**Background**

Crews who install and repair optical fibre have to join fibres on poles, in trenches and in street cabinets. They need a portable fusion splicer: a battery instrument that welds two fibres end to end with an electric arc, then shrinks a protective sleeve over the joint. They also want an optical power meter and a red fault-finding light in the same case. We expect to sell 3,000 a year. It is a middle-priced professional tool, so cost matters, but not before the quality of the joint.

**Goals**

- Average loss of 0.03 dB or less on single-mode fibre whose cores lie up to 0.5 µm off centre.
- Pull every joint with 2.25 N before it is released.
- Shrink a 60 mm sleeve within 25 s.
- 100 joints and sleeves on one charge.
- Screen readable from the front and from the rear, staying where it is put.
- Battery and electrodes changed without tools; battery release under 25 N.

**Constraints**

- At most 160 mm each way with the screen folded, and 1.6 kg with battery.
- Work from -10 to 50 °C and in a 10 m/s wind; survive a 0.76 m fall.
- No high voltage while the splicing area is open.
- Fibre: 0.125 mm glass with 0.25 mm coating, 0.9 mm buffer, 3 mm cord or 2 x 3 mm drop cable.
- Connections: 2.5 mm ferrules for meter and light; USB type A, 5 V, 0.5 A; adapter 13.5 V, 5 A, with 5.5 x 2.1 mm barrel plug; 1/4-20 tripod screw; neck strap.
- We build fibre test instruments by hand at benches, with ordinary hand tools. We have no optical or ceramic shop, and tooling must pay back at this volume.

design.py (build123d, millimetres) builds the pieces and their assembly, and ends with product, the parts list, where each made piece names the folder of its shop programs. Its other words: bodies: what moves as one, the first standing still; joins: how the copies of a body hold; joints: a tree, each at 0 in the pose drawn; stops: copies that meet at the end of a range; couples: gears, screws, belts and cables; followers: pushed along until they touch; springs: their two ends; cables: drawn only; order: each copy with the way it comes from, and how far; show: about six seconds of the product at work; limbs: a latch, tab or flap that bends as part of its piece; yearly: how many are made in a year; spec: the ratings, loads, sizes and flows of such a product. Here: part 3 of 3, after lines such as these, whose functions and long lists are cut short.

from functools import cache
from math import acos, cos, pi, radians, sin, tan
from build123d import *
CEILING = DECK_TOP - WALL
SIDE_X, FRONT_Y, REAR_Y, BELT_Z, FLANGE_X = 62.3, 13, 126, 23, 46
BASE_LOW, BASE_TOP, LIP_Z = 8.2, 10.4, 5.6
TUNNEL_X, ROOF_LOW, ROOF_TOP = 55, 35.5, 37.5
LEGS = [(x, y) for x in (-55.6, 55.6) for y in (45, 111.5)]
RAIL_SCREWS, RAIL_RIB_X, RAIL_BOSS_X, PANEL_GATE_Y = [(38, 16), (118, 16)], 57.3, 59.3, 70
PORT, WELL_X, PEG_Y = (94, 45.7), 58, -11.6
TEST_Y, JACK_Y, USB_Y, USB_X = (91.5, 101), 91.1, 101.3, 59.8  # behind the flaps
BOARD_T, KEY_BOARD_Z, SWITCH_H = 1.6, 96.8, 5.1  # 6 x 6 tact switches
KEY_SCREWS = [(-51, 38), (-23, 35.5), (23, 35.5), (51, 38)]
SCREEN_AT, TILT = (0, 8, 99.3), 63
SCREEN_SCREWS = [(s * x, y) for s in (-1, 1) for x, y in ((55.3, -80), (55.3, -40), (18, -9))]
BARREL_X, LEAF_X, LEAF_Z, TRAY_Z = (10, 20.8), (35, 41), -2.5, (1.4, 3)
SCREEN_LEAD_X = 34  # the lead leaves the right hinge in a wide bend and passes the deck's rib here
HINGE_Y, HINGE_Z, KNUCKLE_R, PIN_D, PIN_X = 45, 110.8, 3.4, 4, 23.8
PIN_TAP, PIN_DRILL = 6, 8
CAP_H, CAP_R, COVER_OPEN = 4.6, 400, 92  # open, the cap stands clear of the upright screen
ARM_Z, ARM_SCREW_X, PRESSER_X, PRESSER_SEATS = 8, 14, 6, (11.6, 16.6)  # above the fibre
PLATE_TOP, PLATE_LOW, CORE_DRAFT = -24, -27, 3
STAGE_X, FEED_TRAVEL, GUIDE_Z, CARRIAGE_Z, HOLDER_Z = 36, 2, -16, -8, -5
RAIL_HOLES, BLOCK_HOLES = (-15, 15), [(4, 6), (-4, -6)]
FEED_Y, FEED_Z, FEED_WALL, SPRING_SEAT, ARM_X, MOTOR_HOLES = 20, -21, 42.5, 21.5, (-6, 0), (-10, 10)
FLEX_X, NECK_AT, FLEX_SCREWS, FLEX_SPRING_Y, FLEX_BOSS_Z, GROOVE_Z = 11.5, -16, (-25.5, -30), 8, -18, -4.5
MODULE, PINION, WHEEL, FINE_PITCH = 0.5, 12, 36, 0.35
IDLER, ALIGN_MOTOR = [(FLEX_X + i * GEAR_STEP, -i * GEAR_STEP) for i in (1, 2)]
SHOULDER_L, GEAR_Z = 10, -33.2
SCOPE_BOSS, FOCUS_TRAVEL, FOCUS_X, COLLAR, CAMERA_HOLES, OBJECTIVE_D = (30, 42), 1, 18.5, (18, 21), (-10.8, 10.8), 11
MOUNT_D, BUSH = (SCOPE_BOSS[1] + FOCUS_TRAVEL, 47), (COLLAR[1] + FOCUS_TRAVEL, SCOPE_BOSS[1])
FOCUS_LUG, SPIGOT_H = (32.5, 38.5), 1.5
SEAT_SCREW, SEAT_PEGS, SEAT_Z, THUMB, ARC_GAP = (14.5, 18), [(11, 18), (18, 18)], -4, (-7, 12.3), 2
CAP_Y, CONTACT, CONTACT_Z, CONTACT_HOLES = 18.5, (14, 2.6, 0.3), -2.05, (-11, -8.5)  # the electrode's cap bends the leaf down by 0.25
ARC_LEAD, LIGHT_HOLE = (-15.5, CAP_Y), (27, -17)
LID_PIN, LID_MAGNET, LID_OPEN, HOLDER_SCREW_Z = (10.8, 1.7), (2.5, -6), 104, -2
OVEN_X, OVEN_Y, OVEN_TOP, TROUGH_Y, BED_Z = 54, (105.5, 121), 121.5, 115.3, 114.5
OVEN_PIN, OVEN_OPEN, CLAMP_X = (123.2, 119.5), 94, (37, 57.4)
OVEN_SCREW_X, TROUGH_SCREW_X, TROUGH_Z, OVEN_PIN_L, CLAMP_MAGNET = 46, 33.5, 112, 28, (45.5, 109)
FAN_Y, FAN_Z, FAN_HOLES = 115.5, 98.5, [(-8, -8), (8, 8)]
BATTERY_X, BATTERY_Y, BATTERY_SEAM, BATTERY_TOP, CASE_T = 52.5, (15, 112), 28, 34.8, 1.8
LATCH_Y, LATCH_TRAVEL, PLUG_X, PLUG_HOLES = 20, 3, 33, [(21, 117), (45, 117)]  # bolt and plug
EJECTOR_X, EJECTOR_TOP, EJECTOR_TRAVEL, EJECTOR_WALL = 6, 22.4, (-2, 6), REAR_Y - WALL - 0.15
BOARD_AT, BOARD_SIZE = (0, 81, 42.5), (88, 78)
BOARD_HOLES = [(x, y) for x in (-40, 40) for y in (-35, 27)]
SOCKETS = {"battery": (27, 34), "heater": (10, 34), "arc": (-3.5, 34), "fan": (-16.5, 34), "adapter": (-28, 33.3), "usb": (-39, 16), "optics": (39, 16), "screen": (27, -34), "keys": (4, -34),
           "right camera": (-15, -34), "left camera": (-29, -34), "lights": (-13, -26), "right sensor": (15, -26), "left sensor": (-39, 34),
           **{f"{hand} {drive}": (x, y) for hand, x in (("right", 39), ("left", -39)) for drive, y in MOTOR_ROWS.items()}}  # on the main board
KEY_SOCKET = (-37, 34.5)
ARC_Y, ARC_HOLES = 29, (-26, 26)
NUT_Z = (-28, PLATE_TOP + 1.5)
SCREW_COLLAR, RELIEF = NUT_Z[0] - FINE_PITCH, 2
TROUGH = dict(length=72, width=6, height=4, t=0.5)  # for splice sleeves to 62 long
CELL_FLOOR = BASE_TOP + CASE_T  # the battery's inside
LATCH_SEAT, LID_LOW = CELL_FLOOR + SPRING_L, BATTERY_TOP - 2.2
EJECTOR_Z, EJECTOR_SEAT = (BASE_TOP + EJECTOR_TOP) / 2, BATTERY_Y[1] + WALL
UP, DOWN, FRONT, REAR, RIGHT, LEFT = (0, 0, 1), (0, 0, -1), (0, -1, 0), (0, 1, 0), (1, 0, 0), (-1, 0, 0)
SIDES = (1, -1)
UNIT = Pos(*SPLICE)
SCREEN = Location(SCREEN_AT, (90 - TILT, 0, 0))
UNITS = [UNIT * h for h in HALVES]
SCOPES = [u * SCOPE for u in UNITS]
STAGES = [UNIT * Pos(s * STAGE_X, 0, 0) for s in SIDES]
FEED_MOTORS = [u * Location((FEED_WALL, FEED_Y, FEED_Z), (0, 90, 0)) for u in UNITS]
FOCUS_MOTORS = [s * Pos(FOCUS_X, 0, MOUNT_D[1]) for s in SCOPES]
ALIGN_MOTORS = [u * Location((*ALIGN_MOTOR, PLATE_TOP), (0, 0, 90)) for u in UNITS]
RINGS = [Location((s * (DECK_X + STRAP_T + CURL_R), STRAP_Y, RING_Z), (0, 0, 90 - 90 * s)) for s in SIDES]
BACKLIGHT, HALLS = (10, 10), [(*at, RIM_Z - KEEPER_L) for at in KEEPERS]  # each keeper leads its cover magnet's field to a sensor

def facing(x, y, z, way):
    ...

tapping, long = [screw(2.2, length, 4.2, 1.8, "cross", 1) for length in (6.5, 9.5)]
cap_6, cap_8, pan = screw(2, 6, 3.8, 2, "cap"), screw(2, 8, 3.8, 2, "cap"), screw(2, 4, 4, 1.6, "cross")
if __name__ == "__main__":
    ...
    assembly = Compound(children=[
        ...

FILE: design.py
        *[facing(s * RAIL_RIB_X, y, z, (-s, 0, 0)) * tapping for s in SIDES for y, z in RAIL_SCREWS],  # Rail screw
        *[facing(x, y, BASE_LOW, DOWN) * long for x, y in LEGS],  # Base screw

        *[Pos(*BOARD_AT) * Pos(x, y, BOARD_T) * tapping for x, y in BOARD_HOLES],  # Board screw
        *[facing(x, y, KEY_BOARD_Z, DOWN) * tapping for x, y in KEY_SCREWS],  # Board screw
        *[Pos(x, ARC_Y, BOARD_AT[2] + 2) * tapping for x in ARC_HOLES],  # Module screw
        *[facing(x, y, ROOF_LOW - 2, DOWN) * tapping for x, y in PLUG_HOLES],  # Module screw
        *[SCREEN * facing(x, y, -1.2, DOWN) * tapping for x, y in SCREEN_SCREWS],  # Screen screw
        *[Pos(*SCREEN_AT) * facing(s * x, 0, LEAF_Z - 1.5, DOWN) * tapping for s in SIDES for x in LEAF_X],  # Leaf screw
        *[facing(s * OVEN_SCREW_X, TROUGH_Y, CEILING, DOWN) * tapping for s in SIDES],  # Oven screw
        *[Pos(s * TROUGH_SCREW_X, TROUGH_Y, TROUGH_Z + TROUGH["t"]) * tapping for s in SIDES],  # Oven screw
        *[u * facing(ARM_SCREW_X, 0, ARM_Z, DOWN) * tapping for u in UNITS],  # Arm screw
        *[facing(x, FAN_Y + y, FAN_Z - 5, DOWN) * long for x, y in FAN_HOLES],  # Fan screw
        *[at * Pos(0, y, 0.8) * tapping for at in FOCUS_MOTORS for y in MOTOR_HOLES],  # Mount screw
        *[at * Pos(0, y, MOUNT_D[1] + 1) * tapping for at in SCOPES for y in CAMERA_HOLES],  # Mount screw
        *[at * Pos(0, y, 0.8) * pan for at in ALIGN_MOTORS + FEED_MOTORS for y in MOTOR_HOLES],  # Motor screw
        *[u * Pos(FLEX_X, y, PLATE_TOP + 3.5) * cap_6 for u in UNITS for y in FLEX_SCREWS],  # Short cap screw
        *[at * Pos(x, 0, GUIDE_Z + 2.5) * cap_6 for at in STAGES for x in RAIL_HOLES],  # Short cap screw
        *[at * Pos(x, y, HOLDER_SCREW_Z) * cap_8 for at in STAGES for x, y in BLOCK_HOLES],  # Long cap screw
        *[u * Pos(*SEAT_SCREW, 0) * cap_8 for u in UNITS],  # Long cap screw
    ])


def copies(name, first=1, last=None):
    return [f"{name}-{i}" for i in range(first, (last or first) + 1)]


def made(name, material, finish, **more):
    return {name: {"folder": name.lower().replace(" ", "_"), "material": material, "finish": finish, **more}}


def unit(name, sold_as, finish, material, grams, **more):
    return {name: {"bought": sold_as, "finish": finish, "material": material, "grams": grams, **more}}


def thread(male, d, pitch, z0, z1, x=0, y=0):
    return {"male": male, "d": d, "pitch": pitch, "from": [x, y, z0], "to": [x, y, z1]}


def put(names, way=UP, travel=30, **more):
    return {"put": [names] if isinstance(names, str) else names, "from": way, "travel": travel, **more}


def group(name, first, *steps):
    return {"group": name, "steps": [{"put": [first]}, *steps]}


def spot(place, *point):
    return tuple((place * Pos(*point)).position)


def aim(place, way=UP):
    return tuple((place * Pos(*way)).position - place.position)


def hinge(name, at, axis, swing, on="case", **more):
    return {"name": name, "type": "hinge", "on": on, "moves": name, "at": at, "axis": axis, "range": swing, **more}


def slide(name, at, axis, stroke, on="case", **more):
    return {**hinge(name, at, axis, stroke, on, **more), "type": "slide"}


def stop(joint, at, a, b):
    return {"joint": joint, "at": at, "between": [a, b]}


BLACK, GREY, SILVER, ORANGE = "#1c1c1e plastic", "#47474b plastic", "#d4d5d9 paint", "#f2742a plastic"
STEPPER, LEAD_STEPPER = "stepper motor 15 mm, 20 steps, 10 ohm coils chopped from 5 V, 0.8 W, 3 mNm", "stepper motor 15 mm with M3 x 0.35 lead screw, 20 steps, 10 ohm coils chopped from 5 V, 0.8 W, 3 mNm"
GEARED_STEPPER = "geared stepper motor 15 mm with M3 x 0.35 lead screw, 20 steps, 20:1, 10 ohm coils chopped from 5 V, 0.8 W, 30 mNm"
PIECES = [
    *[made(n, "PC-ABS", BLACK) for n in ("Base", "Right rail", "Left rail")], made("Screen back", "PC-ABS", GREY),
    *[made(n, "PC-ABS V0", BLACK) for n in ("Deck", "Wind cover", "Presser arm", "Battery tray", "Battery lid")],
    *[made(n, "PC-ABS V0", GREY) for n in ("Right panel", "Left panel")], made("Chassis", "PC-ABS V0", "#303033 plastic"),
    *[made(n, "PC-ABS", SILVER) for n in ("Screen bezel", "Cap")],
    *[made(n, "rubber EPDM", ORANGE) for n in ("Corner pad A", "Corner pad B", "Long pad", "Small pad", "Nose pad", "Rail pad")],
    *[made(n, "rubber EPDM", "black rubber") for n in ("Foot", "Clamp pad", "Fibre pad")], *[made(n, "foam", "black rubber") for n in ("Seal", "Cord pad")], made("Port flap", "silicone", "#2c2c2f plastic"),
    made("Key", "silicone", "#29292b plastic"), made("Power key", "silicone", ORANGE, folder="key"),
    made("Green lens", "PC", "#19d86e plastic", folder="lamp_lens"), made("Red lens", "PC", "#e81414 plastic", folder="lamp_lens"),
    *[made(n, "stainless steel 304", "stainless steel") for n in ("Strap bracket", "Strap ring")],
    made("Hinge pin", "stainless steel 303", "stainless steel", threads=[thread(False, 2.5, 0.45, s * PIN_X, s * (PIN_X - PIN_TAP)) for s in SIDES]),
    *[made(n, "FR4", "green") for n in ("Key board", "Main board")],
    made("Frame", "aluminium A380", "aluminium"),
    made("Carriage", "zinc", "zinc"), *[made(f"{hand} holder {n}", "zinc", "black paint") for hand in ("Right", "Left") for n in ("base", "lid")],
    made("Flexure seat", "PA6-GF30", BLACK),
    made("Scope mount", "PBT-GF30", BLACK), *[made(n, "acetal (POM)", BLACK) for n in ("Battery latch", "Ejector")],
    *[made(n, "acetal (POM)", "white plastic") for n in ("Pinion", "Output gear")], made("Idler", "PA6", "white plastic"),
    made("Lead nut", "brass C360", "brass", threads=[thread(False, 3, FINE_PITCH, *NUT_Z)]),  # pressed to its flange, not screwed in
    made("Lead screw", "stainless steel 420", "stainless steel", threads=[thread(True, 3, FINE_PITCH, -19, SCREW_COLLAR + RELIEF)]),
    made("Scope barrel", "stainless steel 303", "stainless steel"), made("Electrode contact", "phosphor bronze", "tin", flexible=True),
    *[made(n, "PPS-GF40", BLACK) for n in ("Electrode seat", "Electrode cover", "Oven housing", "Right clamp", "Left clamp")],
    made("Oven lid", "PC V0", "#26262a plastic"), made("Trough", "aluminium 5052-H32", "aluminium"),
    *[made(n + " spring", "stainless steel 304", "stainless steel") for n in ("Return", "Flexure", "Focus", "Presser", "Latch", "Ejector")],
    {n + " screw": {"bought": "TAPPING 2.2x6.5"} for n in ("Rail", "Board", "Module", "Screen", "Leaf", "Oven", "Arm", "Mount")},
    {n: {"bought": size} for n, size in (("Fan screw", "TAPPING 2.2x9.5"), ("Base screw", "TAPPING 2.2x9.5"), ("Motor screw", "ISO7045 M2x4"), ("Short cap screw", "ISO4762 M2x6"),
                                         ("Long cap screw", "ISO4762 M2x8"), ("Insert", "INSERT M2.5x4"), ("Magnet", "MAGNET 4x2"), ("Holder magnet", "MAGNET 6x2"),
                                         ("Keeper", "ISO2338 4x6"), ("Lid pin", "ISO2338 2x18"), ("Jack nut", "ISO4035 M8x1"), ("DC jack", "JACK 5.5x2.1"))},
    {"Button screw": {"bought": "ISO7380 M2.5x6", "finish": "stainless steel"}},
    unit("Hinge screw", "slotted pan screw ISO 1580 M2.5x5, nylon patch thread lock", "blackened steel", "steel", 0.3, threads=[thread(True, 2.5, 0.45, 0, -5)]),
    unit("Shoulder screw", "shoulder screw M2, shoulder 2.5 x 10, thread lock", "stainless steel", "stainless steel", 0.9, threads=[thread(True, 2, 0.4, 0, -3)]),
    unit("Thumb screw", "knurled thumb screw M2.5x6", "stainless steel", "stainless steel", 1, threads=[thread(True, 2.5, 0.45, 0, -6)]),
    unit("Tripod insert", "knurled heat-set insert 1/4-20 x 6", "brass", "brass", 1, threads=[thread(False, 6.35, 1.27, 0, -6)]),
    unit("Oven pin", "knurled hinge pin 2 x 28", "stainless steel", "stainless steel", 0.7),
    unit("Socket nut", "panel nut M6x0.5", "brass", "brass", 0.5, threads=[thread(False, 6, 0.5, 0, 2)]),
    unit("Locator socket", "laser diode 650 nm 10 mW 3 V in a 2.5 mm ferrule receptacle", "stainless steel", "stainless steel", 3, threads=[thread(True, 6, 0.5, 0, -7)]),
    unit("Meter socket", "InGaAs photodiode in a 2.5 mm ferrule receptacle", "stainless steel", "stainless steel", 3, threads=[thread(True, 6, 0.5, 0, -7)]),
    unit("USB socket", "USB type A panel socket 5 V 0.5 A", "stainless steel", "steel", 2),
    unit("Touch panel", "4.3 inch SPI touch display module 105.5 x 67.2, 5 V 1 W", "#101018 plastic", "glass", 62),
    *[unit(n, "hollow torque hinge 0.15 N m", "stainless steel", "stainless steel", grams) for n, grams in (("Hinge barrel", 1.9), ("Hinge leaf", 3))],
    unit("Align motor", STEPPER, "zinc steel", "steel", 8), unit("Align rotor", STEPPER, "stainless steel", "steel", 0.4),
    unit("Screw motor", LEAD_STEPPER, "zinc steel", "steel", 8), unit("Screw rotor", LEAD_STEPPER, "stainless steel", "steel", 1, threads=[thread(True, 3, FINE_PITCH, -1.55, -15)]),
    unit("Feed motor", GEARED_STEPPER, "zinc steel", "steel", 12), unit("Feed rotor", GEARED_STEPPER, "stainless steel", "steel", 1, threads=[thread(True, 3, FINE_PITCH, -1.55, -15)]),
    unit("Scope bush", "sintered bronze bush 10 x 12 x 20, oil filled", "bronze", "sintered bronze", 4.7), unit("Anvil", "lapped carbide disc 3 x 1", "steel", "tungsten carbide", 0.1),
    unit("Guide rail", "miniature ball guide MGN7C x 40", "stainless steel", "stainless steel", 9),
    unit("Guide block", "miniature ball guide MGN7C x 40", "stainless steel", "stainless steel", 10, threads=[thread(False, 2, 0.4, 8, 5.5, *at) for at in BLOCK_HOLES]),
    unit("V-groove", "zirconia V-groove block for 125 um fibre", "#2a5cd0 plastic", "ceramic", 1.5), unit("Presser foot", "zirconia presser pin 3 x 14", "white plastic", "ceramic", 0.6),
    unit("Electrode", "tungsten splicer electrode 2 x 19 with brass cap", "steel", "tungsten", 1.2), unit("Objective", "microscope objective cell 7 x 10, 3x", "clear", "glass", 1),
    unit("Camera", "CMOS camera module SPI, 3.3 V 0.2 W", "#14501e plastic", "FR4", 1.5), unit("Backlight", "red LED module 3535 with leads, 2 V 0.04 W", "#e81414 plastic", "plastic", 0.1),
    unit("Cover sensor", "Hall switch 3.3 V with leads", BLACK, "plastic", 0.2), unit("Arc module", "potted arc supply 12 V 15 W, 4 kV floating, current set by 0 to 3 V, with current monitor", BLACK, "plastic", 35),
    unit("Heater", "ceramic heater 50 x 4, 12 V 32 W with thermistor, thermostat and thermal fuse", "white plastic", "ceramic", 1),
    unit("Fan", "fan 20 x 6 5 V 0.4 W 1.5 CFM", BLACK, "plastic", 2),
    unit("Cell pack", "Li-ion pack 3S2P 18650 11.1 V 5200 mAh with protection board and thermistor", "#2860b8 plastic", "plastic", 290),
    unit("Battery plug", "battery blade connector 5 pins, 2.5 pitch, 7 A", BLACK, "plastic", 3),  # screwed fast; the pack's sprung contacts take up the play
]

HAND, BOTH = ("right", "left"), (1, 2)
FEED_TURN, FOCUS_TURN, RATIO = 360 * FEED_TRAVEL / FINE_PITCH, 360 * FOCUS_TRAVEL / FINE_PITCH, WHEEL / PINION
bodies = {
    "case": ["Base-1"],
    "screen": ["Screen bezel-1", "Screen back-1", "Touch panel-1", *copies("Hinge barrel", 1, 2), *copies("Screen screw", 1, 6)],
    "cover": ["Wind cover-1", "Cap-1", "Presser arm-1", *copies("Seal", 3, 4), *[c for n in ("Magnet", "Backlight", "Arm screw", "Presser spring") for c in copies(n, 1, 2)]],
    "oven lid": ["Oven lid-1"], "battery": ["Battery tray-1", "Battery lid-1", "Cell pack-1", "Latch spring-1"], "latch": ["Battery latch-1"], "ejector": ["Ejector-1"],
}
joints = [
    hinge("screen", SCREEN_AT, LEFT, [-TILT, 180 - TILT], holds_by=["Hinge barrel-1", "Hinge leaf-1"]),
    hinge("cover", (0, HINGE_Y, HINGE_Z), RIGHT, [0, COVER_OPEN]),  # magnets keep it shut; open, it lies past centre
    hinge("oven lid", (0, *OVEN_PIN), LEFT, [0, OVEN_OPEN], after={f"{hand} clamp": OVEN_OPEN for hand in HAND}),  # its tabs lift both clamps with it
    slide("battery", (0, BATTERY_Y[0], BATTERY_SEAM), FRONT, [0, 115], comes_out=True, after={"latch": LATCH_TRAVEL}),
    slide("latch", (0, LATCH_Y, 25), DOWN, [0, LATCH_TRAVEL], on="battery"),
    slide("ejector", (0, BATTERY_Y[1], EJECTOR_Z), FRONT, list(EJECTOR_TRAVEL)),
]

stops = [stop("screen", -TILT, "Screen back-1", "Right panel-1"), stop("screen", 180 - TILT, "Screen bezel-1", "Deck-1"),
         stop("cover", 0, "Wind cover-1", "Deck-1"), stop("cover", COVER_OPEN, "Wind cover-1", "Deck-1"),
         stop("oven lid", 0, "Oven lid-1", "Oven housing-1"), stop("oven lid", OVEN_OPEN, "Oven lid-1", "Oven housing-1"),
         stop("battery", 0, "Battery tray-1", "Chassis-1"), stop("latch", 0, "Battery latch-1", "Battery lid-1"), stop("latch", LATCH_TRAVEL, "Battery latch-1", "Battery tray-1"),
         *[stop("ejector", at, "Ejector-1", "Base-1") for at in EJECTOR_TRAVEL]]
springs = [{"copy": "Latch spring-1", "from": ["battery", (0, LATCH_Y, CELL_FLOOR)], "to": ["latch", (0, LATCH_Y, LATCH_SEAT)]},
           {"copy": "Ejector spring-1", "from": ["ejector", (0, EJECTOR_SEAT, EJECTOR_Z)], "to": ["case", (0, EJECTOR_WALL, EJECTOR_Z)]}]
joins = [["Tripod insert-1", "Base-1", "press"], ["USB socket-1", "Left panel-1", "glue"], ["Green lens-1", "Deck-1", "glue"], ["Red lens-1", "Deck-1", "glue"],
         *[[f"Cover sensor-{i}", f"Keeper-{i}", "glue"] for i in BOTH], ["Touch panel-1", "Screen bezel-1", "glue"],
         ["Hinge pin-1", "Deck-1", "press"],  # a light fit; the heads of its two screws keep it in
         ["Heater-1", "Trough-1", "glue"],  # silicone for 300 C, which gives as the trough grows
         ["Battery lid-1", "Battery tray-1", "weld"], ["Cell pack-1", "Battery tray-1", "glue"],  # welded by ultrasound
         *[[c, "Base-1", "glue"] for c in copies("Foot", 1, 4)],
         *[[c, "Deck-1", "glue"] for c in copies("Small pad", 1, 6) + [c for n in ("Corner pad A", "Corner pad B", "Long pad", "Seal") for c in copies(n, 1, 2)]],
         *[[f"Insert-{i}", host, "press"] for host, numbers in (("Base-1", (1, 3)), ("Chassis-1", (5, 6, 7, 8, 9, 11)), ("Deck-1", (2, 4, 10, *range(12, 21)))) for i in numbers]]
couples, followers, limbs = [], [{"joint": "ejector", "between": ["Ejector-1", "Battery tray-1"], "toward": 1}], []
for i, hand, s, u, scope, stage in zip(BOTH, HAND, SIDES, UNITS, SCOPES, STAGES):
    Hand, opened = hand.capitalize(), {"cover": COVER_OPEN}
    bodies |= {
        f"{hand} feed motor": [f"Feed rotor-{i}"], f"{hand} focus motor": [f"Screw rotor-{i}"], f"{hand} align motor": [f"Align rotor-{i}", f"Pinion-{i}"],
        f"{hand} idler": [f"Idler-{i}"], f"{hand} lead screw": [f"Lead screw-{i}", f"Output gear-{i}"], f"{hand} presser": [f"Presser foot-{i}"], f"{hand} ring": [f"Strap ring-{i}"],
        f"{hand} feed": [f"Guide block-{i}", f"Carriage-{i}", f"{Hand} holder base-1", f"Lid pin-{i}", f"Holder magnet-{i}", *copies("Long cap screw", 2 * i - 1, 2 * i)],
        f"{hand} holder": [f"{Hand} holder lid-1", f"Fibre pad-{i}", f"Cord pad-{i}", f"Holder magnet-{i + 2}"], f"{hand} clamp": [f"{Hand} clamp-1", f"Clamp pad-{i}", f"Magnet-{i + 4}"],
        f"{hand} focus": [f"Scope barrel-{i}", f"Objective-{i}", f"Scope mount-{i}", f"Camera-{i}", f"Screw motor-{i}", *copies("Mount screw", 2 * i - 1, 2 * i), *copies("Mount screw", 2 * i + 3, 2 * i + 4)],
    }
    joints += [
        slide(f"{hand} feed", spot(stage, 0, 0, GUIDE_Z), (-s, 0, 0), [-FEED_TRAVEL, FEED_TRAVEL]),  # each drive finds its stop at a third of its current, and so breaks free again; no sensor
        hinge(f"{hand} feed motor", spot(u, FEED_WALL, FEED_Y, FEED_Z), (s, 0, 0), [-FEED_TURN, FEED_TURN]),
        hinge(f"{hand} holder", spot(stage, 0, *LID_PIN), LEFT, [0, LID_OPEN], on=f"{hand} feed", after=opened),
        slide(f"{hand} focus", spot(scope, 0, 0, SCOPE_BOSS[0]), aim(scope), [-FOCUS_TRAVEL, FOCUS_TRAVEL]),
        hinge(f"{hand} focus motor", spot(scope, FOCUS_X, 0, MOUNT_D[1]), aim(scope), [-FOCUS_TURN, FOCUS_TURN], on=f"{hand} focus"),
        hinge(f"{hand} align motor", spot(u, *ALIGN_MOTOR, PLATE_TOP), UP, [-360 * RATIO ** 2, 360 * RATIO ** 2]),
        hinge(f"{hand} idler", spot(u, *IDLER, GEAR_Z), UP, [-360 * RATIO, 360 * RATIO]),
        hinge(f"{hand} lead screw", spot(u, FLEX_X, 0, PLATE_TOP), UP, [-360, 360], type="screw", pitch=FINE_PITCH),
        slide(f"{hand} presser", spot(u, PRESSER_X, 0, ARM_Z), UP, [-0.6, 2.6], on="cover"),
        hinge(f"{hand} clamp", (s * CLAMP_X[1], *OVEN_PIN), LEFT, [0, OVEN_OPEN]),
        hinge(f"{hand} ring", spot(RINGS[i - 1], 0, 0, 0), (0, -s, 0), [0, 175], slack=True),
    ]
    limbs += [{"name": f"{hand} flexure", "of": f"Flexure seat-{i}", "box": [(-4, NECK_AT - 0.4, NECK_AT - 0.4), (4, 13, 0)], "at": spot(u, FLEX_X, NECK_AT, NECK_AT),
               "axis": (s, 0, 0), "range": [-1.3, 1.3], "with": [f"V-groove-{i}", f"Anvil-{i}"]},
              # A flap can also be turned aside on its peg
              {"name": f"{hand} flap", "of": f"Port flap-{i}", "box": [(-5, -8.9, -12), (3, 16, 12)], "at": (s * (SIDE_X + 1), PORT[0] - 8.9, PORT[1]), "axis": (0, 0, -s), "range": [0, 90]}]
    couples += [{"follows": f"{hand} feed", "drive": f"{hand} feed motor", "ratio": FINE_PITCH / 360, "between": [f"Carriage-{i}", f"Feed rotor-{i}"]},
                {"follows": f"{hand} focus", "drive": f"{hand} focus motor", "ratio": FINE_PITCH / 360, "between": ["Frame-1", f"Screw rotor-{i}"]},
                {"follows": f"{hand} idler", "drive": f"{hand} align motor", "ratio": -1 / RATIO, "between": [f"Idler-{i}", f"Pinion-{i}"]},
                {"follows": f"{hand} lead screw", "drive": f"{hand} idler", "ratio": -1 / RATIO, "between": [f"Output gear-{i}", f"Idler-{i}"]}]
    followers += [{"joint": f"{hand} flexure", "between": [f"Anvil-{i}", f"Lead screw-{i}"], "toward": -1},
                  {"joint": f"{hand} presser", "between": [f"Presser foot-{i}", f"V-groove-{i}"], "toward": -1}]
    stops += [*[stop(f"{hand} feed", t * FEED_TRAVEL, f"Carriage-{i}", "Frame-1") for t in SIDES],
              stop(f"{hand} focus", -FOCUS_TRAVEL, f"Scope mount-{i}", "Frame-1"), stop(f"{hand} focus", FOCUS_TRAVEL, f"Scope barrel-{i}", f"Scope bush-{i}"),
              stop(f"{hand} lead screw", 360, f"Lead screw-{i}", f"Lead nut-{i}"), stop(f"{hand} lead screw", -360, f"Output gear-{i}", f"Shoulder screw-{i + 2}"),
              stop(f"{hand} presser", -0.6, f"Presser foot-{i}", "Presser arm-1"), stop(f"{hand} presser", 2.6, f"Presser foot-{i}", "Wind cover-1"),
              stop(f"{hand} holder", 0, f"Fibre pad-{i}", f"{Hand} holder base-1"), stop(f"{hand} holder", LID_OPEN, f"{Hand} holder lid-1", f"{Hand} holder base-1"),
              stop(f"{hand} clamp", 0, f"Clamp pad-{i}", "Oven housing-1"), stop(f"{hand} clamp", OVEN_OPEN, f"{Hand} clamp-1", "Oven housing-1")]
    springs += [{"copy": f"Return spring-{i}", "from": ["case", spot(u, SPRING_SEAT, FEED_Y, FEED_Z)], "to": [f"{hand} feed", spot(u, STAGE_X + ARM_X[0], FEED_Y, FEED_Z)]},
                {"copy": f"Focus spring-{i}", "from": ["case", spot(scope, FOCUS_X, 0, FOCUS_LUG[1])], "to": [f"{hand} focus", spot(scope, FOCUS_X, 0, MOUNT_D[1] - SPIGOT_H)]},
                {"copy": f"Flexure spring-{i}", "from": [f"{hand} flexure", spot(u, FLEX_X, FLEX_SPRING_Y, FLEX_BOSS_Z + 5)], "to": ["case", spot(u, FLEX_X, FLEX_SPRING_Y, FLEX_BOSS_Z + SHOULDER_L)]},
                {"copy": f"Presser spring-{i}", "from": [f"{hand} presser", spot(u, PRESSER_X, 0, PRESSER_SEATS[0])], "to": ["cover", spot(u, PRESSER_X, 0, PRESSER_SEATS[1])]}]
    joins += [[f"Port flap-{i}", f"{Hand} panel-1", "snap"], [f"Keeper-{i}", "Deck-1", "glue"], [f"Oven pin-{i}", "Oven housing-1", "press"], [f"Seal-{i + 2}", "Wind cover-1", "glue"], [f"Backlight-{i}", "Presser arm-1", "glue"],
              *[[c, f"{Hand} rail-1", "glue"] for c in (f"Nose pad-{i}", f"Rail pad-{i}", f"Corner pad {'AB'[i - 1]}-3", *copies("Small pad", 3 * i + 4, 3 * i + 6))],
              *[[f"Magnet-{i + 2 * k}", host, "glue"] for k, host in enumerate(("Wind cover-1", "Oven housing-1", f"{Hand} clamp-1"))],
              [f"Holder magnet-{i}", f"{Hand} holder base-1", "glue"], [f"Holder magnet-{i + 2}", f"{Hand} holder lid-1", "glue"],
              *[[f"{n} pad-{i}", f"{Hand} holder lid-1", "glue"] for n in ("Fibre", "Cord")], [f"Clamp pad-{i}", f"{Hand} clamp-1", "glue"], [f"Lid pin-{i}", f"{Hand} holder base-1", "press"],
              [f"V-groove-{i}", f"Flexure seat-{i}", "glue"],  # both cure under one straight gauge fibre
              [f"Electrode contact-{i}", f"Electrode seat-{i}", "glue"],  # potted with its lead's joint
              [f"Anvil-{i}", f"Flexure seat-{i}", "glue"], [f"Scope bush-{i}", "Frame-1", "press"],
              [f"Lead nut-{i}", "Frame-1", "press"], [f"Output gear-{i}", f"Lead screw-{i}", "press"], [f"Pinion-{i}", f"Align rotor-{i}", "press"],
              [f"Insert-{i + 20}", f"Electrode seat-{i}", "press"], [f"Objective-{i}", f"Scope barrel-{i}", "glue"], [f"Scope mount-{i}", f"Scope barrel-{i}", "glue"]]


def unit_half(i, s, scope):
    """One of each drive onto the frame, in two rounds."""
    out, two = (s, 0, 0), lambda name, skip=0: copies(name, skip + 2 * i - 1, skip + 2 * i)
    return [
        put(f"Lead nut-{i}"), put(f"Lead screw-{i}", DOWN), put(f"Idler-{i}", DOWN), put(f"Output gear-{i}", DOWN), put(f"Shoulder screw-{i + 2}", DOWN),
        put([f"Align motor-{i}", f"Align rotor-{i}"]), put(two("Motor screw")), put(f"Pinion-{i}", DOWN),
        put(f"Scope bush-{i}", aim(scope)), group(f"barrel {i}", f"Scope barrel-{i}", put(f"Objective-{i}", aim(scope, DOWN))), put(f"@barrel {i}", aim(scope, DOWN), 45),
        *[put(c, aim(scope)) for c in (f"Scope mount-{i}", f"Camera-{i}", two("Mount screw", 4), f"Focus spring-{i}", [f"Screw motor-{i}", f"Screw rotor-{i}"], two("Mount screw"))],
    ], [
        group(f"flexure {i}", f"Flexure seat-{i}", put(f"Anvil-{i}", DOWN)), put(f"@flexure {i}"), put(two("Short cap screw")), put(f"Flexure spring-{i}"), put(f"Shoulder screw-{i}"),
        put([f"Guide rail-{i}", f"Guide block-{i}"]), put(two("Short cap screw", 4)), put(f"Carriage-{i}"), put(f"Return spring-{i}"),
        put([f"Feed motor-{i}", f"Feed rotor-{i}"], out), put(two("Motor screw", 4), out),
    ]


def bay_half(i, s, Hand):
    """What goes on the splicing unit from above, through the bay's floor."""
    return [
        put(f"V-groove-{i}"), put(f"{Hand} holder base-1"), put([f"Holder magnet-{i}", *copies("Long cap screw", 2 * i - 1, 2 * i)]),
        group(f"holder lid {i}", f"{Hand} holder lid-1", put([f"Fibre pad-{i}", f"Holder magnet-{i + 2}"], DOWN), put(f"Cord pad-{i}", DOWN)), put(f"@holder lid {i}"), put(f"Lid pin-{i}", (s, 0, 0)),
        group(f"electrode seat {i}", f"Electrode seat-{i}", put([f"Insert-{i + 20}", f"Electrode contact-{i}"])), put(f"@electrode seat {i}"), put(f"Long cap screw-{i + 4}"),
        *[put(f"{n}-{i}") for n in ("Electrode", "Electrode cover", "Thumb screw")],
    ]


def both_sides(names):
    """Steps from the right and the left; names gives the copies of side 1 or 2."""
    return [put(names(i), (s, 0, 0)) for i, s in zip(BOTH, SIDES)]


machine = group(
    "machine", "Base-1", put([*copies("Foot", 1, 4), "Tripod insert-1"], DOWN),
    *both_sides(lambda i: [f"{HAND[i - 1].capitalize()} rail-1", f"Insert-{2 * i - 1}"]), put(copies("Rail screw", 1, 2), LEFT), put(copies("Rail screw", 3, 4), RIGHT),
    *both_sides(lambda i: [f"Nose pad-{i}", f"Rail pad-{i}", f"Corner pad {'AB'[i - 1]}-3", *copies("Small pad", 3 * i + 4, 3 * i + 6)]),
    group("chassis", "Chassis-1", put(copies("Insert", 5, 8), FRONT), put(["Insert-9", "Insert-11"], REAR), put("Battery plug-1", DOWN), put(copies("Module screw", 3, 4), DOWN),
          put(["Main board-1", "Arc module-1"], UP, 60), put(copies("Board screw", 1, 4) + copies("Module screw", 1, 2), UP, 60)),
    group("ejector", "Ejector-1", put("Ejector spring-1", REAR)), put("@ejector"), put("@chassis"), put(copies("Base screw", 1, 4), DOWN),
    group("unit", "Frame-1", *[step for turn in (0, 1) for half in zip(BOTH, SIDES, SCOPES) for step in unit_half(*half)[turn]]),
    group("screen", "Screen bezel-1", put("Touch panel-1", aim(SCREEN)), *[put([f"Hinge barrel-{i}", f"Hinge leaf-{i}"], aim(SCREEN, DOWN)) for i in BOTH],
          put("Screen back-1", aim(SCREEN, DOWN)), put(copies("Screen screw", 1, 6), aim(SCREEN, DOWN))),
    group("oven", "Oven housing-1", group("heater", "Trough-1", put("Heater-1", DOWN)), put("@heater"), put(copies("Oven screw", 3, 4) + copies("Magnet", 3, 4)), put("Oven lid-1"),
          *[step for i, hand in zip(BOTH, HAND) for step in (group(f"{hand} clamp", f"{hand.capitalize()} clamp-1", put([f"Clamp pad-{i}", f"Magnet-{i + 4}"], DOWN)), put(f"@{hand} clamp"))],
          *both_sides(lambda i: f"Oven pin-{i}")),
    group("cover", "Wind cover-1", put("Cap-1"), put(copies("Seal", 3, 4) + copies("Magnet", 1, 2) + copies("Presser spring", 1, 2), DOWN), put(copies("Presser foot", 1, 2), DOWN),
          group("arm", "Presser arm-1", put(copies("Backlight", 1, 2), DOWN)), put("@arm", DOWN), put(copies("Arm screw", 1, 2), DOWN)),
    group("deck", "Deck-1", *both_sides(lambda i: [f"Insert-{2 * i}", *copies("Insert", 2 * i + 11, 2 * i + 12), f"Long pad-{i}", *copies("Small pad", 3 * i - 2, 3 * i), f"Corner pad A-{i}", f"Corner pad B-{3 - i}"]),
          put(["Insert-10", "Insert-12"], REAR), put(copies("Keeper", 1, 2) + copies("Seal", 1, 2)),
          put([*copies("Insert", 17, 20), "Power key-1", *copies("Key", 1, 6), "Green lens-1", "Red lens-1", *copies("Cover sensor", 1, 2), "Fan-1"], DOWN), put("Key board-1", DOWN),
          put("@oven"), put(copies("Board screw", 5, 8) + copies("Fan screw", 1, 2) + copies("Oven screw", 1, 2), DOWN),
          put("@screen", DOWN, 60), put(copies("Leaf screw", 1, 4), DOWN), put("@unit", DOWN, 50), put(copies("Button screw", 17, 20), DOWN),
          *bay_half(1, 1, "Right"), *bay_half(2, -1, "Left"), put("@cover"), put("Hinge pin-1", RIGHT, 90), *both_sides(lambda i: f"Hinge screw-{i}")),
    put("@deck", UP, 60),
    group("right panel", "Right panel-1", put(["Locator socket-1", "Meter socket-1"], RIGHT), put(copies("Socket nut", 1, 2), LEFT), put("Port flap-1", RIGHT)),
    group("left panel", "Left panel-1", put("DC jack-1", LEFT), put("Jack nut-1", RIGHT), put("USB socket-1", LEFT), put("Port flap-2", LEFT)),
    *both_sides(lambda i: f"@{HAND[i - 1]} panel"), *both_sides(lambda i: [f"Strap bracket-{i}", *copies("Button screw", 2 * i - 1, 2 * i)]),
    *both_sides(lambda i: copies("Button screw", 2 * i + 11, 2 * i + 12)), {"put": copies("Strap ring", 1, 2), "in_place": "opened"},
    put(copies("Button screw", 5, 8), FRONT, 8), put(copies("Button screw", 9, 12), REAR),
)
order = [machine, {"put": ["Battery tray-1"]}, put(["Cell pack-1", "Latch spring-1"]), put("Battery latch-1"), put("Battery lid-1"),
         put("@machine", REAR, 115, aside={"Battery latch-1": (0, 0, -LATCH_TRAVEL)})]


def lead(d, *points, finish="black plastic"):
    """A cable through these points, which lie on the case unless their body is named."""
    ons, ats = zip(*[p if isinstance(p[0], str) else ("case", p) for p in points])
    ways = [tuple((Vector(b) - Vector(a)).normalized()) for a, b in zip(ats[:1] + ats[:-1], ats[1:] + ats[-1:])]
    return {"d": d, "finish": finish, "through": list(zip(ons, ats, ways))}


def socket(name):
    """Down into a socket of the main board."""
    return [spot(Pos(*BOARD_AT), *SOCKETS[name], BOARD_T + z) for z in (9, 0)]


# Wiring: each lead but the fan's and the electrodes' is one sheath with all its cores
ARC_TOP, HINGE_BORE = BOARD_AT[2] + 16, [(x, *SCREEN_AT[1:]) for x in (20, 27)]
LIGHT_LEAD = [("cover", (25, 60, 115)), *[spot(UNIT, *LIGHT_HOLE, z) for z in (-4, -8.5)], (25.5, 51, 99.5), (22, 43, 94), (16, 29, 91), (2, 22, 78), (-13, 38, 65), *socket("lights")]
ARC_LEADS = [[spot(u, CONTACT_HOLES[0], CAP_Y, CONTACT_Z + CONTACT[2]), spot(u, -13.5, CAP_Y, -1), spot(u, *ARC_LEAD, -4), spot(u, *ARC_LEAD, -9)] for u in UNITS]
cables = [
    lead(2.2, *[("screen", spot(SCREEN, *at)) for at in ((0, -24.5, 3.2), (0, -24, 0), (0, -16, -1), (2, -3, 0), (8, 0, 0))], *HINGE_BORE,
         (32, 10, 98.7), (SCREEN_LEAD_X, 14.7, 97.1), (SCREEN_LEAD_X, 18.3, 94.6), (32, 26, 82), *socket("screen")),
    lead(3, (*KEY_SOCKET, KEY_BOARD_Z), (*KEY_SOCKET, 88), (-28, 32, 78), (-10, 41, 64), *socket("keys")),
    lead(1.2, ("cover", spot(UNIT, 1.75, 0.4 - BACKLIGHT[0], BACKLIGHT[1] - 0.4)), ("cover", (5, 65, 119.6)), ("cover", (12, 64, 119.6)), *LIGHT_LEAD),
    lead(1.2, ("cover", spot(UNIT, 1.75, BACKLIGHT[0] - 0.4, BACKLIGHT[1] - 0.4)), ("cover", (5, 85, 119.6)), ("cover", (12, 85, 120)), ("cover", (21, 80, 120)), ("cover", (22, 68, 119)), *LIGHT_LEAD),
    lead(1.6, *ARC_LEADS[1], (11, 50, 99.5), (7, 41, 94.5), (7, 25, 88), (7, 25, ARC_TOP), finish="red plastic"),
    lead(1.6, *ARC_LEADS[0], (-8, 101, 99.5), (12, 102, 98), (15, 114, 88), (14, 110, 66), (0, 60, 60), (-17, 34, 65), (-17, 28, ARC_TOP), finish="red plastic"),
    lead(2.5, (-19, ARC_Y + 10, 52), (-19, 50, 58), (-8, 100, 57), *socket("arc")),
    lead(3, (20, TROUGH_Y, TROUGH_Z - 1.2), (20, TROUGH_Y, 100), (19, 117, 80), *socket("heater")),
    *[lead(1, (10, FAN_Y + y, FAN_Z - 3), (13, 117 + y, 91), (10, 118 + y, 66), *socket("fan"), finish=f"{colour} plastic") for y, colour in ((2, "red"), (3.2, "black"))],
    lead(1.5, spot(Pos(*HALLS[1]), 0, 1.5, -0.8), (43, 103, 99), (46, 111, 88), (36, 96, 64), *socket("right sensor")),
    lead(1.5, spot(Pos(*HALLS[0]), 0, 1.5, -0.8), (-43, 103, 99), (-46, 111, 88), (-41, 114, 66), *socket("left sensor")),
    lead(3, (PLUG_X, 120.6, ROOF_LOW), (PLUG_X, 121, 41), (PLUG_X, 121.6, 52), (30, 119, 57), *socket("battery"), finish="red plastic"),
    lead(3, (-46, JACK_Y, PORT[1] + 3.25), (-45, 93, 57), (-35, 106, 60), *socket("adapter"), finish="red plastic"),
    lead(2, (-48, USB_Y, PORT[1] + 6.6), (-45, 101, 56), *socket("usb")),
    *[lead(1.5, (47, y, PORT[1] + 2.7), (45, y, 55), *socket("optics")) for y in TEST_Y],
]
for hand, u, scope in zip(HAND, UNITS, SCOPES):
    cables += [lead(2, spot(u, ALIGN_MOTOR[0] + 7.5, ALIGN_MOTOR[1], -17), spot(u, 46, -22, -18), spot(u, 54, -26, -26), spot(u, 48, -20, -46), *socket(f"{hand} align")),
               lead(2, spot(u, 52, FEED_Y, FEED_Z - 7.5), spot(u, 50, 16, -42), *socket(f"{hand} feed")),
               lead(2, (f"{hand} focus", spot(scope, FOCUS_X + 7.5, 0, 53)), spot(u, 34, -32, -41), *socket(f"{hand} focus")),
               lead(2.2, (f"{hand} focus", spot(scope, 0, 0, MOUNT_D[1] + 3)), spot(scope, -2, 0, 57), spot(u, -8, -32, -49), *socket(f"{hand} camera"))]

spec = {
    "size": [137, None, 135], "grams": 1400, "volts": 13.5, "watts": 67, "hot": {"Heater-1": 200}, "celsius": [-10, 50], "ambient": 50, "drop_mm": 760,
    "mates": [["Tripod insert-1", "1/4-20"]],
    "swap": {"pull": FRONT, "grip": "Battery latch-1", "release": "latch", "tools": False},
    "air": {"in": REAR, "watts": 6, "rise": 15},  # it leaves by the oven, and the fan stands still during an arc
    "work": [{"drive": f"{hand} feed motor", "by": "motor", "out": f"{hand} feed", "travel": 2 * FEED_TRAVEL, "newtons": 2.25, "rated": 30} for hand in HAND],  # the proof test
}

product = {
    "name": "Optical fibre fusion splicer", "yearly": 3000,
    "pieces": {name: piece for some in PIECES for name, piece in some.items()},
    "bodies": bodies, "joins": joins, "joints": joints, "stops": stops, "couples": couples, "followers": followers, "limbs": limbs, "springs": springs,
    "cables": cables, "order": order, "spec": spec,
    "show": [{"move": {"cover": COVER_OPEN, "screen": 15}, "seconds": 1}, {"move": {"right holder": LID_OPEN, "left holder": LID_OPEN}, "seconds": 0.6},
             {"move": {"right holder": 0, "left holder": 0}, "seconds": 0.6},
             {"move": {f"{hand} {drive} motor": turn for hand in HAND for drive, turn in (("feed", FEED_TURN), ("focus", 360), ("align", 1080))}, "seconds": 1.2},
             {"move": {"cover": 0}, "seconds": 0.8}, {"light": True, "seconds": 0.8},
             {"move": {"oven lid": OVEN_OPEN, "right clamp": OVEN_OPEN, "left clamp": OVEN_OPEN}, "seconds": 1}],
}
